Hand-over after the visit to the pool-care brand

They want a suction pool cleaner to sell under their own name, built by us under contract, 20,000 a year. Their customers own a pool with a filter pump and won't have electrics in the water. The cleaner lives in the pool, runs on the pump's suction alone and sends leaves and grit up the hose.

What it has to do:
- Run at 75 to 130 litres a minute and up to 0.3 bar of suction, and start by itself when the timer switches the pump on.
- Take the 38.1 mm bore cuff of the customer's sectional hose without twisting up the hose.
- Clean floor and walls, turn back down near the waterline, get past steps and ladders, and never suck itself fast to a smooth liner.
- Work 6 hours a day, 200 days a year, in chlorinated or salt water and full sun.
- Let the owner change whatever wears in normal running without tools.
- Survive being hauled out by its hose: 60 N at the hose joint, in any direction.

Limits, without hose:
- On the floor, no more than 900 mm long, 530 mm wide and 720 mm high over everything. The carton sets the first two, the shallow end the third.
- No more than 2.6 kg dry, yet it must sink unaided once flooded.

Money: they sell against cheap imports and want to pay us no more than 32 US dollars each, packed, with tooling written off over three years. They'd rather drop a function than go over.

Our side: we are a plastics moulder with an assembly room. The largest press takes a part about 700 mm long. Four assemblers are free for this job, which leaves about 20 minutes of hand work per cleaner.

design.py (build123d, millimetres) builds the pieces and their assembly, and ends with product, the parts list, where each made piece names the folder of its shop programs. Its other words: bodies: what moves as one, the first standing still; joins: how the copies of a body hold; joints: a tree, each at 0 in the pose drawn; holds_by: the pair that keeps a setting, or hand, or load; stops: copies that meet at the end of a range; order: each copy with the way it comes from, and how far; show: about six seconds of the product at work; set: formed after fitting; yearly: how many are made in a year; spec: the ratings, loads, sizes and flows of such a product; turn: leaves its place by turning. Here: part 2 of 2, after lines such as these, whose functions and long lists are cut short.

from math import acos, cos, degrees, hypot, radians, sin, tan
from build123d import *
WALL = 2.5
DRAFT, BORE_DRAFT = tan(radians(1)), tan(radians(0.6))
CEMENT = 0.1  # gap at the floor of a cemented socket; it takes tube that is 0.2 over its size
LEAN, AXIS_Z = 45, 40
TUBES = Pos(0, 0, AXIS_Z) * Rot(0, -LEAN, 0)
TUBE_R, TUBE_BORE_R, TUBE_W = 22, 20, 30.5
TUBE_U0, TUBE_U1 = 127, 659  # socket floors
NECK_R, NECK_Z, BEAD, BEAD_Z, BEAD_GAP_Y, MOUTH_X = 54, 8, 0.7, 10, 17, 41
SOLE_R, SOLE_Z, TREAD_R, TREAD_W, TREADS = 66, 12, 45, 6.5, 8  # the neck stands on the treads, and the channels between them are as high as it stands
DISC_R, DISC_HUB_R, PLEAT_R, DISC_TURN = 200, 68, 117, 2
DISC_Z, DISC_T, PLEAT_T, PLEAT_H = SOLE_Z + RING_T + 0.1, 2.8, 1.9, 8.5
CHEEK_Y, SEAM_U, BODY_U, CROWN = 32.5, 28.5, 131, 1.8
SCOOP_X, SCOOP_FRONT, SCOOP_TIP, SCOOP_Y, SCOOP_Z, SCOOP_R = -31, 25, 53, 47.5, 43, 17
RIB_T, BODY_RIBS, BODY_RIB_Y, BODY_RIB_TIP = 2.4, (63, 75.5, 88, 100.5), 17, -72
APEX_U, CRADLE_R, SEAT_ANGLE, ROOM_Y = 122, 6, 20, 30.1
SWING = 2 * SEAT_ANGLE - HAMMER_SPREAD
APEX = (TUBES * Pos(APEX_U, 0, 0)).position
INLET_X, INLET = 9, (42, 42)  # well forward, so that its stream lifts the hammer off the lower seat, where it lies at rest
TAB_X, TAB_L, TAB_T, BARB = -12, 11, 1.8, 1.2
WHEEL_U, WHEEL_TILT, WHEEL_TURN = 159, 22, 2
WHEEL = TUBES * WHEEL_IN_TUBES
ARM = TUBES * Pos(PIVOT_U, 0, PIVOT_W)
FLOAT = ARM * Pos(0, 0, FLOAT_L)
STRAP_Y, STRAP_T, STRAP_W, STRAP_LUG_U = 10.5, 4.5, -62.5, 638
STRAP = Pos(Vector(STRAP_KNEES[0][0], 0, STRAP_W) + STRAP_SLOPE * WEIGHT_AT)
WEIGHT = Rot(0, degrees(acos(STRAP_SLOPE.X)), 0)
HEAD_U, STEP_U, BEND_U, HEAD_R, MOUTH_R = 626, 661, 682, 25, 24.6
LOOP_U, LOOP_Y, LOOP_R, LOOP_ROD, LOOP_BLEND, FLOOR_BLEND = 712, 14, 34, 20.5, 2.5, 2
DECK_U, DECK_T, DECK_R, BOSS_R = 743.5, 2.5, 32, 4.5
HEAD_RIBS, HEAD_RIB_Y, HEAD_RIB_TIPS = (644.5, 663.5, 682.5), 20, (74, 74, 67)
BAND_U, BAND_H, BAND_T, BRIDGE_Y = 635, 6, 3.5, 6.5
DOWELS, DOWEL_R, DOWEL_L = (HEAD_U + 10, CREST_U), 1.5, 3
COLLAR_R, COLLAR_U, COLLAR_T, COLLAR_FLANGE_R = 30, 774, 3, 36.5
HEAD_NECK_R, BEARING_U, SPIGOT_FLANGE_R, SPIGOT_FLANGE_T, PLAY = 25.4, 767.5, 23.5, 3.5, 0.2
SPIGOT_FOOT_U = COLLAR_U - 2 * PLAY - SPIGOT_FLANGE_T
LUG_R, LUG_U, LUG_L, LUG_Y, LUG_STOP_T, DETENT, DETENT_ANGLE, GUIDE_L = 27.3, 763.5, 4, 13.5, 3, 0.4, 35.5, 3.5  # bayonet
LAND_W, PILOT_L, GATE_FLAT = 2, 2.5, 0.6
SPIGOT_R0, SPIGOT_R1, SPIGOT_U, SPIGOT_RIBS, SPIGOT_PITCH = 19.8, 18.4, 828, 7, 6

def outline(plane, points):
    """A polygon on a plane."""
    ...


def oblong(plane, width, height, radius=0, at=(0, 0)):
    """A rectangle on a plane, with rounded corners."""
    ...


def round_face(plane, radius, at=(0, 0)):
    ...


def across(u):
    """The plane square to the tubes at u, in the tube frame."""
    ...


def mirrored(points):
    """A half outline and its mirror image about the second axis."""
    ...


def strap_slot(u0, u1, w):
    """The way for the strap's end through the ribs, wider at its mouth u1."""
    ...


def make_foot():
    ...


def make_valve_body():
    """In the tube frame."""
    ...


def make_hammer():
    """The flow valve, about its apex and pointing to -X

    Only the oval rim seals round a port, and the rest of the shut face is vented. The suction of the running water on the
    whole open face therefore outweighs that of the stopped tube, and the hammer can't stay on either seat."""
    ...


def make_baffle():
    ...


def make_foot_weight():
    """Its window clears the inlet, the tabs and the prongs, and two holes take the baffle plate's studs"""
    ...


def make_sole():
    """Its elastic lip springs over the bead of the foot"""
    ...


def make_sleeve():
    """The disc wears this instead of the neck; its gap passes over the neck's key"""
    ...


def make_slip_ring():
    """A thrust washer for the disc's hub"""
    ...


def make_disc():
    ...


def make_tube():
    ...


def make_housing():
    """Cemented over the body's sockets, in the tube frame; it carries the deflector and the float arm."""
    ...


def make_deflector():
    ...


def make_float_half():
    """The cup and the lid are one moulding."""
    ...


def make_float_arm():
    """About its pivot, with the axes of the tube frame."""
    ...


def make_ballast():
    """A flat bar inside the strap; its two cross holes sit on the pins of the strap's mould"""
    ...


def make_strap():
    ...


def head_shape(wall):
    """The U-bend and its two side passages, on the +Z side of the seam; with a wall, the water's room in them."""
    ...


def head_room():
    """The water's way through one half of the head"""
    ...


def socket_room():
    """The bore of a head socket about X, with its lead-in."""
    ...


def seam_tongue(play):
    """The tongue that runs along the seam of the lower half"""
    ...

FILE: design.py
def head_half(lower):
    """One half of the head in the tube frame, standing on its seam; the lower half has the dowels and the strap's ribs."""
    deck, shoulder, middle, hollow = DECK_U + DECK_T, BAND_U + BAND_H, (HEAD_U + STEP_U) / 2, TUBE_W - HEAD_R
    guide, under = LUG_R + PLAY, LUG_U - LUG_L
    with BuildPart() as half:
        add(head_shape(0))
        # Socket, with a shoulder for the band, and the hollow bridge to the other socket
        revolve(outline(Plane.XZ, [(u, TUBE_W - r) for u, r in ((HEAD_U, 0), (HEAD_U, MOUTH_R - 1.8), (HEAD_U + 0.4, MOUTH_R), (shoulder, MOUTH_R), (shoulder, HEAD_R - 0.1), (STEP_U + 1, HEAD_R - 0.1), (STEP_U + 1, 0))]), Axis((0, 0, TUBE_W), (1, 0, 0)))
        # A fillet between the socket and the U-bend's floor, which runs out at the flanks
        with BuildPart():
            root = outline(Plane.XZ, [(u, TUBE_W - r) for u, r in ((middle, HEAD_R - 1), (middle, HEAD_R - 0.1), (STEP_U + 0.5, HEAD_R - 0.1), (STEP_U + 0.5, HEAD_R + WALL), (STEP_U + 1, HEAD_R + WALL), (STEP_U + 1, HEAD_R - 1))])
            revolve(root.fillet_2d(FLOOR_BLEND, [root.vertices().sort_by_distance((STEP_U, 0, TUBE_W - HEAD_R))[0]]), Axis((0, 0, TUBE_W), (1, 0, 0)))
            extrude(outline(across(STEP_U), mirrored([(HEAD_R - 0.2, TUBE_W), (HEAD_R - 0.2 - TUBE_W * DRAFT, 0)])), WALL, both=True, mode=Mode.INTERSECT)
        loft([oblong(Plane.XY.offset(w), STEP_U - HEAD_U - less, 2 * BRIDGE_Y - less, 0, (middle + 1, 0)) for w, less in ((0, 0.4), (9, 0))])
        extrude(oblong(Plane.XY, STEP_U - HEAD_U - 3, 2 * (BRIDGE_Y - 2.2), 1, (middle + 1.5, 0)), hollow, taper=2, mode=Mode.SUBTRACT)
        with Locations((DOWELS[0], 0, 0)):
            Cone(*((DOWEL_R, DOWEL_R + 0.3) if lower else (DOWEL_R + 1.2, DOWEL_R + 1.4)), hollow + 0.5, align=(Align.CENTER, Align.CENTER, Align.MIN))
        # Deck and neck for the collar, and a small hollow boss under the deck
        revolve(outline(Plane.XY, [(DECK_U - 1.5, 0), (DECK_U, DECK_R - 0.6), (DECK_U + 0.6, DECK_R), (deck - 0.25, DECK_R), (deck, guide), (deck + GUIDE_L, guide), (deck + GUIDE_L + 2, HEAD_NECK_R), (BEARING_U - 0.1, HEAD_NECK_R), (BEARING_U, HEAD_NECK_R - WALL - 0.1), (BEARING_U, 0)]), Axis.X, 180)
        # The bayonet's lug on the crown of the neck, with a lead-in at one end and a stop at the other, and its detent
        with BuildPart():
            revolve(outline(Plane.XY, [(under, HEAD_NECK_R - 1), (under, LUG_R), (BEARING_U - 0.8, LUG_R), (BEARING_U - 0.2, LUG_R - 0.6), (BEARING_U - 0.15, HEAD_NECK_R - 1)]), Axis.X, 180)
            stop, end = LUG_Y + 0.1, LUG_Y + LUG_STOP_T
            extrude(outline(Plane.XY.offset(LUG_Y), [(BEARING_U, -end), (LUG_U + 1, -end), (LUG_U + 0.05, -LUG_Y), (LUG_U + 0.05, stop), (under - 1, stop), (under - 1, end), (BEARING_U, end)]), LUG_R, dir=(0, 0, 1), mode=Mode.INTERSECT)
        extrude(Rot(DETENT_ANGLE, 0, 0) * round_face(across(under), WALL, (0, HEAD_NECK_R + PLAY + DETENT - WALL)), LUG_L - 1)
        with Locations((DECK_U - BOSS_R + 1.5, 0, DECK_R - 1)):
            Cone(BOSS_R + 0.3, BOSS_R, DECK_R - LOOP_ROD + 2, align=(Align.CENTER, Align.CENTER, Align.MAX))
            Cone(BOSS_R - 2.2, BOSS_R - 2, DECK_R - LOOP_ROD - 1, align=(Align.CENTER, Align.CENTER, Align.MAX), mode=Mode.SUBTRACT)
        if lower:
            # Slotted ribs for the strap; the last is its stop
            for u, tip in zip(HEAD_RIBS, HEAD_RIB_TIPS):
                with BuildPart():
                    extrude(oblong(across(u), 2 * HEAD_RIB_Y + 2, tip, 8, (0, tip / 2)), RIB_T, both=True)
                    loft([oblong(Plane.XY.offset(w), RIB_T + 2 * d, 2 * (HEAD_RIB_Y + 4 * d), 0, (u, 0)) for w, d in ((TUBE_W + 4, 0.2), (tip + 1, -0.25))], mode=Mode.INTERSECT)
            add(strap_slot(HEAD_RIBS[-1] - RIB_T, HEAD_RIBS[0] - RIB_T, -STRAP_W), mode=Mode.SUBTRACT)
        add(head_room(), mode=Mode.SUBTRACT)
        add(Pos(0, 0, TUBE_W) * socket_room(), mode=Mode.SUBTRACT)
        # A tongue and a groove take the cement, and two dowels locate the halves
        add(seam_tongue(0) if lower else seam_tongue(CEMENT).mirror(Plane.XY), mode=Mode.ADD if lower else Mode.SUBTRACT)
        with Locations(*((u, 0, 0) for u in DOWELS)):
            if lower:
                Cone(DOWEL_R - 0.3, DOWEL_R, DOWEL_L, align=(Align.CENTER, Align.CENTER, Align.MAX))
            else:
                Cone(DOWEL_R + 0.03, DOWEL_R - 0.3, DOWEL_L + 0.5, align=(Align.CENTER, Align.CENTER, Align.MIN), mode=Mode.SUBTRACT)
    return half.part


def make_upper_head():
    return head_half(lower=False)


def make_lower_head():
    return head_half(lower=True)


def waisted(u, radius, waist, blend):
    """The outline round both head sockets and their bridge."""
    with BuildSketch(across(u)) as shape:
        with Locations((0, TUBE_W), (0, -TUBE_W)):
            Circle(radius)
        Rectangle(2 * waist, 2 * TUBE_W)
        if blend:
            fillet([v for v in shape.vertices() if abs(v.Y) < TUBE_W / 2 and abs(v.X) > 1], blend)
    return shape.sketch


def make_band():
    """Ties the two sockets of the head together."""
    with BuildPart() as band:
        extrude(waisted(0, MOUTH_R + BAND_T, BRIDGE_Y + BAND_T - 0.5, 3), BAND_H, dir=(1, 0, 0), taper=1)
        loft([waisted(u, MOUTH_R + CEMENT + d, BRIDGE_Y + CEMENT + d, 0) for u, d in ((0, 0), (BAND_H, BAND_H * DRAFT))], mode=Mode.SUBTRACT)
    return band.part


def lug_window():
    """The window above the collar's upper lug, through which the lug is moulded"""
    top, inner, outer = COLLAR_U + COLLAR_T + 1, HEAD_NECK_R + PLAY - 0.05, LUG_R + 0.35
    d = (top - LUG_U) * BORE_DRAFT
    with BuildPart() as window:
        revolve(outline(Plane.XY, [(LUG_U, inner), (LUG_U, outer), (top, outer + d), (top, inner - d)]), Axis.X, 180)
        extrude(outline(Plane.XY, [(LUG_U, -LUG_Y - 0.05), (top, -LUG_Y - 0.05 - d), (top, LUG_Y + 0.05 + d), (LUG_U, LUG_Y + 0.05)]), COLLAR_R, dir=(0, 0, 1), mode=Mode.INTERSECT)
    return window.part


def make_collar():
    """A quarter turn locks it on the neck, past a detent; turned back by hand, it frees the bearing and the spigot.
    Its skirt stands clear of the deck, so that the lugs don't jam."""
    skirt, top, bore, hole = DECK_U + DECK_T + PLAY, COLLAR_U + COLLAR_T, LUG_R + 0.1, SPIGOT_R0 + 0.1 + PLAY
    mouth, tip, under = bore + (COLLAR_U - skirt) * BORE_DRAFT, HEAD_NECK_R + PLAY, LUG_U - LUG_L
    with BuildPart() as lug:
        revolve(outline(Plane.XY, [(under - 1, mouth + 0.5), (under + 0.6, tip + 0.1), (LUG_U, tip), (LUG_U, mouth + 0.5)]), Axis.X, 180)
        extrude(outline(Plane.XY, [(under - 1, -LUG_Y + 0.2), (LUG_U, -LUG_Y), (LUG_U, LUG_Y), (under - 1, LUG_Y - 0.2)]), COLLAR_R, dir=(0, 0, 1), mode=Mode.INTERSECT)
    window = lug_window()
    with BuildPart() as collar:
        revolve(outline(Plane.XY, [(skirt, mouth + 0.5), (skirt, COLLAR_R), (COLLAR_U, COLLAR_R + 0.4), (COLLAR_U, COLLAR_FLANGE_R - 0.6), (COLLAR_U + 0.6, COLLAR_FLANGE_R), (top - 0.6, COLLAR_FLANGE_R), (top, COLLAR_FLANGE_R - 0.6), (top, hole), (COLLAR_U + 0.5, hole), (COLLAR_U, hole + 0.5), (COLLAR_U, bore), (skirt + 0.6, mouth)]), Axis.X)
        # Two bayonet lugs
        for turn in (Rot(0, 0, 0), Rot(180, 0, 0)):
            add(turn * lug.part)
            add(turn * window, mode=Mode.SUBTRACT)
    return collar.part


def make_bearing():
    """A low-friction cup with a pilot in the head's neck; suction presses the spigot's flange on its narrow land, which is the swivel's seal"""
    floor, top, run, bore = SPIGOT_FOOT_U - 0.1, COLLAR_U - PLAY, SPIGOT_FLANGE_R + 0.15, SPIGOT_R0 - WALL
    pilot, end = HEAD_NECK_R - WALL - 0.15, BEARING_U - PILOT_L
    with BuildPart() as bearing:
        revolve(outline(Plane.XY, [(BEARING_U, bore), (BEARING_U, pilot - 2), (end, pilot - 1.7), (end, pilot - 0.3), (BEARING_U, pilot), (BEARING_U, HEAD_NECK_R), (top, HEAD_NECK_R - 0.08), (top, run + 0.5), (top - 0.5, run + 0.05), (floor - 0.4, run), (floor - 0.4, bore + LAND_W + 0.4), (floor, bore + LAND_W), (floor, bore)]), Axis.X)
    return bearing.part


def make_spigot():
    foot, top, root = SPIGOT_FOOT_U, SPIGOT_FOOT_U + SPIGOT_FLANGE_T, COLLAR_U + COLLAR_T + 5
    taper = (SPIGOT_R0 - SPIGOT_R1) / (SPIGOT_U - root)
    ribs = [(u, SPIGOT_R0 - (u - root) * taper - dip) for k in range(SPIGOT_RIBS, 0, -1) for back, dip in ((1.5, 0), (0.2, 0.5), (0, 0)) for u in [SPIGOT_U - k * SPIGOT_PITCH - back]]
    with BuildPart() as spigot:
        revolve(outline(Plane.XY, [(foot, SPIGOT_R0 - WALL), (foot, SPIGOT_FLANGE_R - 0.4), (foot + 0.4, SPIGOT_FLANGE_R), (top - 0.4, SPIGOT_FLANGE_R), (top, SPIGOT_FLANGE_R - 0.4), (top, SPIGOT_R0 + 0.1), (root, SPIGOT_R0), *ribs, (SPIGOT_U - 0.8, SPIGOT_R1), (SPIGOT_U, SPIGOT_R1 - 0.7), (SPIGOT_U, SPIGOT_R1 - WALL)]), Axis.X)
        # A flat on the flange keeps the gate's vestige clear of the bearing
        split(bisect_by=Plane.XY.offset(SPIGOT_FLANGE_R - GATE_FLAT), keep=Keep.BOTTOM)
    return spigot.part


if __name__ == "__main__":
    tube, slip_ring, float_half = make_tube(), make_slip_ring(), make_float_half()
    assembly = Compound(children=[
        Location() * make_foot(),  # Foot-1
        TUBES * make_valve_body(),  # Valve body-1
        TUBES * Pos(APEX_U, 0, 0) * Rot(0, -SWING / 2, 0) * make_hammer(),  # Hammer-1
        Location() * make_baffle(),  # Baffle plate-1
        Pos(0, 0, NECK_Z + WALL) * make_foot_weight(),  # Foot weight-1
        Pos(0, 0, SOLE_Z) * make_sleeve(),  # Neck sleeve-1
        Pos(0, 0, DISC_Z + DISC_T + 0.1) * slip_ring,  # Slip ring-1
        Rot(0, 0, DISC_TURN) * make_disc(),  # Pleated disc-1
        Pos(0, 0, SOLE_Z) * slip_ring,  # Slip ring-2
        Location() * make_sole(),  # Sole-1
        TUBES * make_housing(),  # Housing-1
        *[TUBES * Pos(TUBE_U0, 0, w) * tube for w in (TUBE_W, -TUBE_W)],  # Drive tube
        WHEEL * Rot(0, 0, WHEEL_TURN) * make_deflector(),  # Deflector wheel-1
        ARM * make_float_arm(),  # Float arm-1
        FLOAT * float_half,  # Float cup-1
        FLOAT * Rot(0, 0, 180) * float_half,  # Float lid-1
        TUBES * STRAP * make_strap(),  # Bumper strap-1
        TUBES * STRAP * WEIGHT * make_ballast(),  # Ballast-1
        TUBES * make_upper_head(),  # Upper head-1
        TUBES * Rot(180, 0, 0) * make_lower_head(),  # Lower head-1
        TUBES * Pos(BAND_U, 0, 0) * make_band(),  # Head band-1
        TUBES * make_bearing(),  # Swivel bearing-1
        TUBES * make_spigot(),  # Hose spigot-1
        TUBES * make_collar(),  # Swivel collar-1
    ])


def tube_point(u, w=0):
    return list((TUBES * Pos(u, 0, w)).position)


def tube_way(u, w=0):
    return list((Rot(0, -LEAN, 0) * Pos(u, 0, w)).position)


UP_TUBES, DOWN_TUBES, BELOW = tube_way(1), tube_way(-1), [0, 0, -1]
WHEEL_AXIS = Plane(WHEEL).z_dir
FLOAT_SWING = 66.5  # from its stop to the upper tube
WHEEL_SWING = [way * 19.2 - WHEEL_TURN for way in (-1, 1)]  # until a bow meets the strap
GREY, LIGHT_GREY, BLUE = "#47606a plastic", "#607884 plastic", "#0b4fa6 plastic"

# There is no motor and no cable: the pool pump's suction on the spigot is the only supply.
product = {
    "name": "Twin-tube suction pool cleaner",
    "yearly": 20000,
    "pieces": {
        "Foot": {"folder": "foot", "material": "ASA", "finish": GREY},
        "Valve body": {"folder": "valve_body", "material": "ASA", "finish": GREY},
        "Hammer": {"folder": "hammer", "material": "TPU", "finish": "black plastic"},  # a hard polyether grade, 70 Shore D
        "Baffle plate": {"folder": "baffle", "material": "PP", "finish": "black plastic", "set": True},
        "Foot weight": {"folder": "foot_weight", "material": "stainless steel 316", "finish": "stainless steel"},
        "Neck sleeve": {"folder": "sleeve", "material": "HDPE", "finish": "black plastic"},
        "Slip ring": {"folder": "slip_ring", "material": "HDPE", "finish": "black plastic"},
        "Pleated disc": {"folder": "disc", "material": "TPU", "finish": BLUE},  # a soft polyether grade, 85 Shore A, as is the sole
        "Sole": {"folder": "sole", "material": "TPU", "finish": GREY},
        "Housing": {"folder": "housing", "material": "ASA", "finish": GREY},
        "Drive tube": {"folder": "tube", "material": "PVC", "finish": LIGHT_GREY},
        "Deflector wheel": {"folder": "deflector", "material": "PP", "finish": LIGHT_GREY},
        "Float arm": {"folder": "float_arm", "material": "PP", "finish": BLUE},
        "Float cup": {"folder": "float_cup", "material": "PP", "finish": GREY},
        "Float lid": {"folder": "float_cup", "material": "PP", "finish": GREY},
        "Bumper strap": {"folder": "strap", "material": "HDPE", "finish": BLUE},
        "Ballast": {"folder": "ballast", "material": "stainless steel 316", "finish": "stainless steel"},
        "Upper head": {"folder": "upper_head", "material": "ASA", "finish": GREY},
        "Lower head": {"folder": "lower_head", "material": "ASA", "finish": GREY},
        "Head band": {"folder": "band", "material": "ASA", "finish": BLUE},
        "Swivel bearing": {"folder": "bearing", "material": "HDPE", "finish": "white plastic"},
        "Hose spigot": {"folder": "spigot", "material": "ASA", "finish": GREY},
        "Swivel collar": {"folder": "collar", "material": "PP", "finish": GREY},
    },
    "bodies": {
        "frame": ["Foot-1"],
        "disc": ["Pleated disc-1"],
        "hammer": ["Hammer-1"],
        "float": ["Float arm-1", "Float cup-1", "Float lid-1"],
        "spigot": ["Hose spigot-1"],
        "deflector": ["Deflector wheel-1"],
    },
    "joins": [
        # Solvent cement
        ["Valve body-1", "Foot-1", "glue"], ["Housing-1", "Valve body-1", "glue"], ["Upper head-1", "Lower head-1", "glue"],
        ["Drive tube-1", "Valve body-1", "glue"], ["Drive tube-2", "Valve body-1", "glue"],
        ["Drive tube-1", "Upper head-1", "glue"], ["Drive tube-2", "Lower head-1", "glue"],
        ["Head band-1", "Upper head-1", "glue"], ["Head band-1", "Lower head-1", "glue"],
        # Hot-plate weld, at the rim and round the well
        ["Float cup-1", "Float lid-1", "weld"],
        # Snaps and the collar's detent: hammer, disc, sole, rings, neck sleeve and swivel are changed without tools
        ["Baffle plate-1", "Foot-1", "snap"], ["Sole-1", "Foot-1", "snap"],
        ["Swivel collar-1", "Upper head-1", "snap"], ["Swivel collar-1", "Lower head-1", "snap"],
        ["Float cup-1", "Float arm-1", "snap"], ["Float lid-1", "Float arm-1", "snap"],
        ["Float arm-1", "Housing-1", "snap"], ["Deflector wheel-1", "Housing-1", "snap"],
        ["Bumper strap-1", "Valve body-1", "snap"], ["Bumper strap-1", "Lower head-1", "snap"],
        ["Bumper strap-1", "Ballast-1", "overmould"], ["Baffle plate-1", "Foot weight-1", "stake"],
    ],
    "joints": [
        {"name": "disc", "type": "hinge", "on": "frame", "moves": "disc", "at": [0, 0, DISC_Z + DISC_T / 2], "axis": [0, 0, 1]},
        {"name": "hammer", "type": "hinge", "on": "frame", "moves": "hammer", "at": list(APEX), "axis": [0, 1, 0], "range": [0, SWING], "holds_by": "load"},
        {"name": "float arm", "type": "hinge", "on": "frame", "moves": "float", "at": list(ARM.position), "axis": [0, 1, 0], "range": [0, FLOAT_SWING], "holds_by": "load"},
        {"name": "swivel", "type": "hinge", "on": "frame", "moves": "spigot", "at": tube_point(COLLAR_U), "axis": UP_TUBES},
        {"name": "deflector", "type": "hinge", "on": "frame", "moves": "deflector", "at": list(WHEEL.position), "axis": list(WHEEL_AXIS), "range": list(WHEEL_SWING)},
    ],
    "stops": [
        {"joint": "hammer", "at": 0, "between": ["Hammer-1", "Valve body-1"]},
        {"joint": "hammer", "at": SWING, "between": ["Hammer-1", "Valve body-1"]},
        {"joint": "float arm", "at": 0, "between": ["Float arm-1", "Housing-1"]},
        {"joint": "float arm", "at": FLOAT_SWING, "between": ["Float cup-1", "Drive tube-1"]},
        # The strap is a soft stop: forced further, it bends aside, and takes a set from about 4 N m
        *({"joint": "deflector", "at": at, "between": ["Deflector wheel-1", "Bumper strap-1"]} for at in WHEEL_SWING),
    ],
    "order": [
        {"put": ["Foot-1"]},
        {"put": ["Valve body-1"], "from": UP_TUBES, "travel": 30},
        {"put": ["Housing-1"], "from": UP_TUBES, "travel": 60},
        {"put": ["Drive tube-1", "Drive tube-2"], "from": UP_TUBES, "travel": 70},
        {"put": ["Hammer-1"], "from": tube_way(-cos(radians(SWING)), -sin(radians(SWING))), "travel": 150},
        {"group": "baffle", "steps": [{"put": ["Baffle plate-1"]}, {"put": ["Foot weight-1"], "from": [0, 0, 1], "travel": 60}]},
        {"put": ["@baffle"], "from": BELOW, "travel": 70},
        {"put": ["Neck sleeve-1"], "from": BELOW, "travel": 20},
        {"put": ["Slip ring-1"], "from": BELOW, "travel": 20},
        {"put": ["Pleated disc-1"], "from": BELOW, "travel": 20},
        {"put": ["Slip ring-2"], "from": BELOW, "travel": 20},
        {"put": ["Sole-1"], "from": BELOW, "travel": 20},
        {"put": ["Deflector wheel-1"], "path": [list(WHEEL_AXIS * 7), tube_way(560)]},
        {"group": "float", "steps": [
            {"group": "drum", "steps": [{"put": ["Float cup-1"]}, {"put": ["Float lid-1"], "from": [0, -1, 0], "travel": 20}]},
            {"put": ["Float arm-1"]},
            {"put": ["@drum"], "from": UP_TUBES, "travel": 70}]},
        {"put": ["@float"], "path": [tube_way(40), tube_way(0, 90)]},
        {"group": "strap", "steps": [{"put": ["Ballast-1"]}, {"put": ["Bumper strap-1"], "from": [0, 1, 0], "travel": 30}]},
        {"put": ["@strap"], "path": [tube_way(40), tube_way(150, -90), tube_way(500)]},
        {"group": "head", "steps": [
            {"put": ["Lower head-1"]},
            {"put": ["Upper head-1"], "from": tube_way(0, 1), "travel": 20},
            {"put": ["Head band-1"], "from": DOWN_TUBES, "travel": 30}]},
        {"put": ["@head"], "from": UP_TUBES, "travel": 70},
        {"group": "swivel", "steps": [
            {"put": ["Swivel collar-1"]},
            {"put": ["Hose spigot-1"], "from": DOWN_TUBES, "travel": 100},
            {"put": ["Swivel bearing-1"], "from": DOWN_TUBES, "travel": 40}]},
        {"put": ["@swivel"], "turn": {"at": tube_point(COLLAR_U), "axis": UP_TUBES, "angle": 90}, "from": UP_TUBES, "travel": 40},
    ],
    "show": [{"move": {"hammer": SWING * (k % 2), "disc": 4 * k, "swivel": 7.5 * k, "float arm": FLOAT_SWING * sin(radians(3.75 * k)) ** 2, "deflector": 15 * sin(radians(7.5 * k))}, "seconds": 0.125, "steady": True} for k in range(1, 49)],
    "spec": {
        "grams": 2300,
        # From the floor outside the sole, from a scoop, and from the inlet
        "flows": [{"of": "water", "bar": 0.3, "in": start, "out": tube_point(SPIGOT_U - 3), "bore": bore} for start, bore in (
            ([SOLE_R + 5, 0, NECK_Z / 2], NECK_Z - 1), ([TAB_X, -CHEEK_Y - 3, SCOOP_Z - 10], 12), ([INLET_X, 0, NECK_Z + 1], 20))],
    },
}
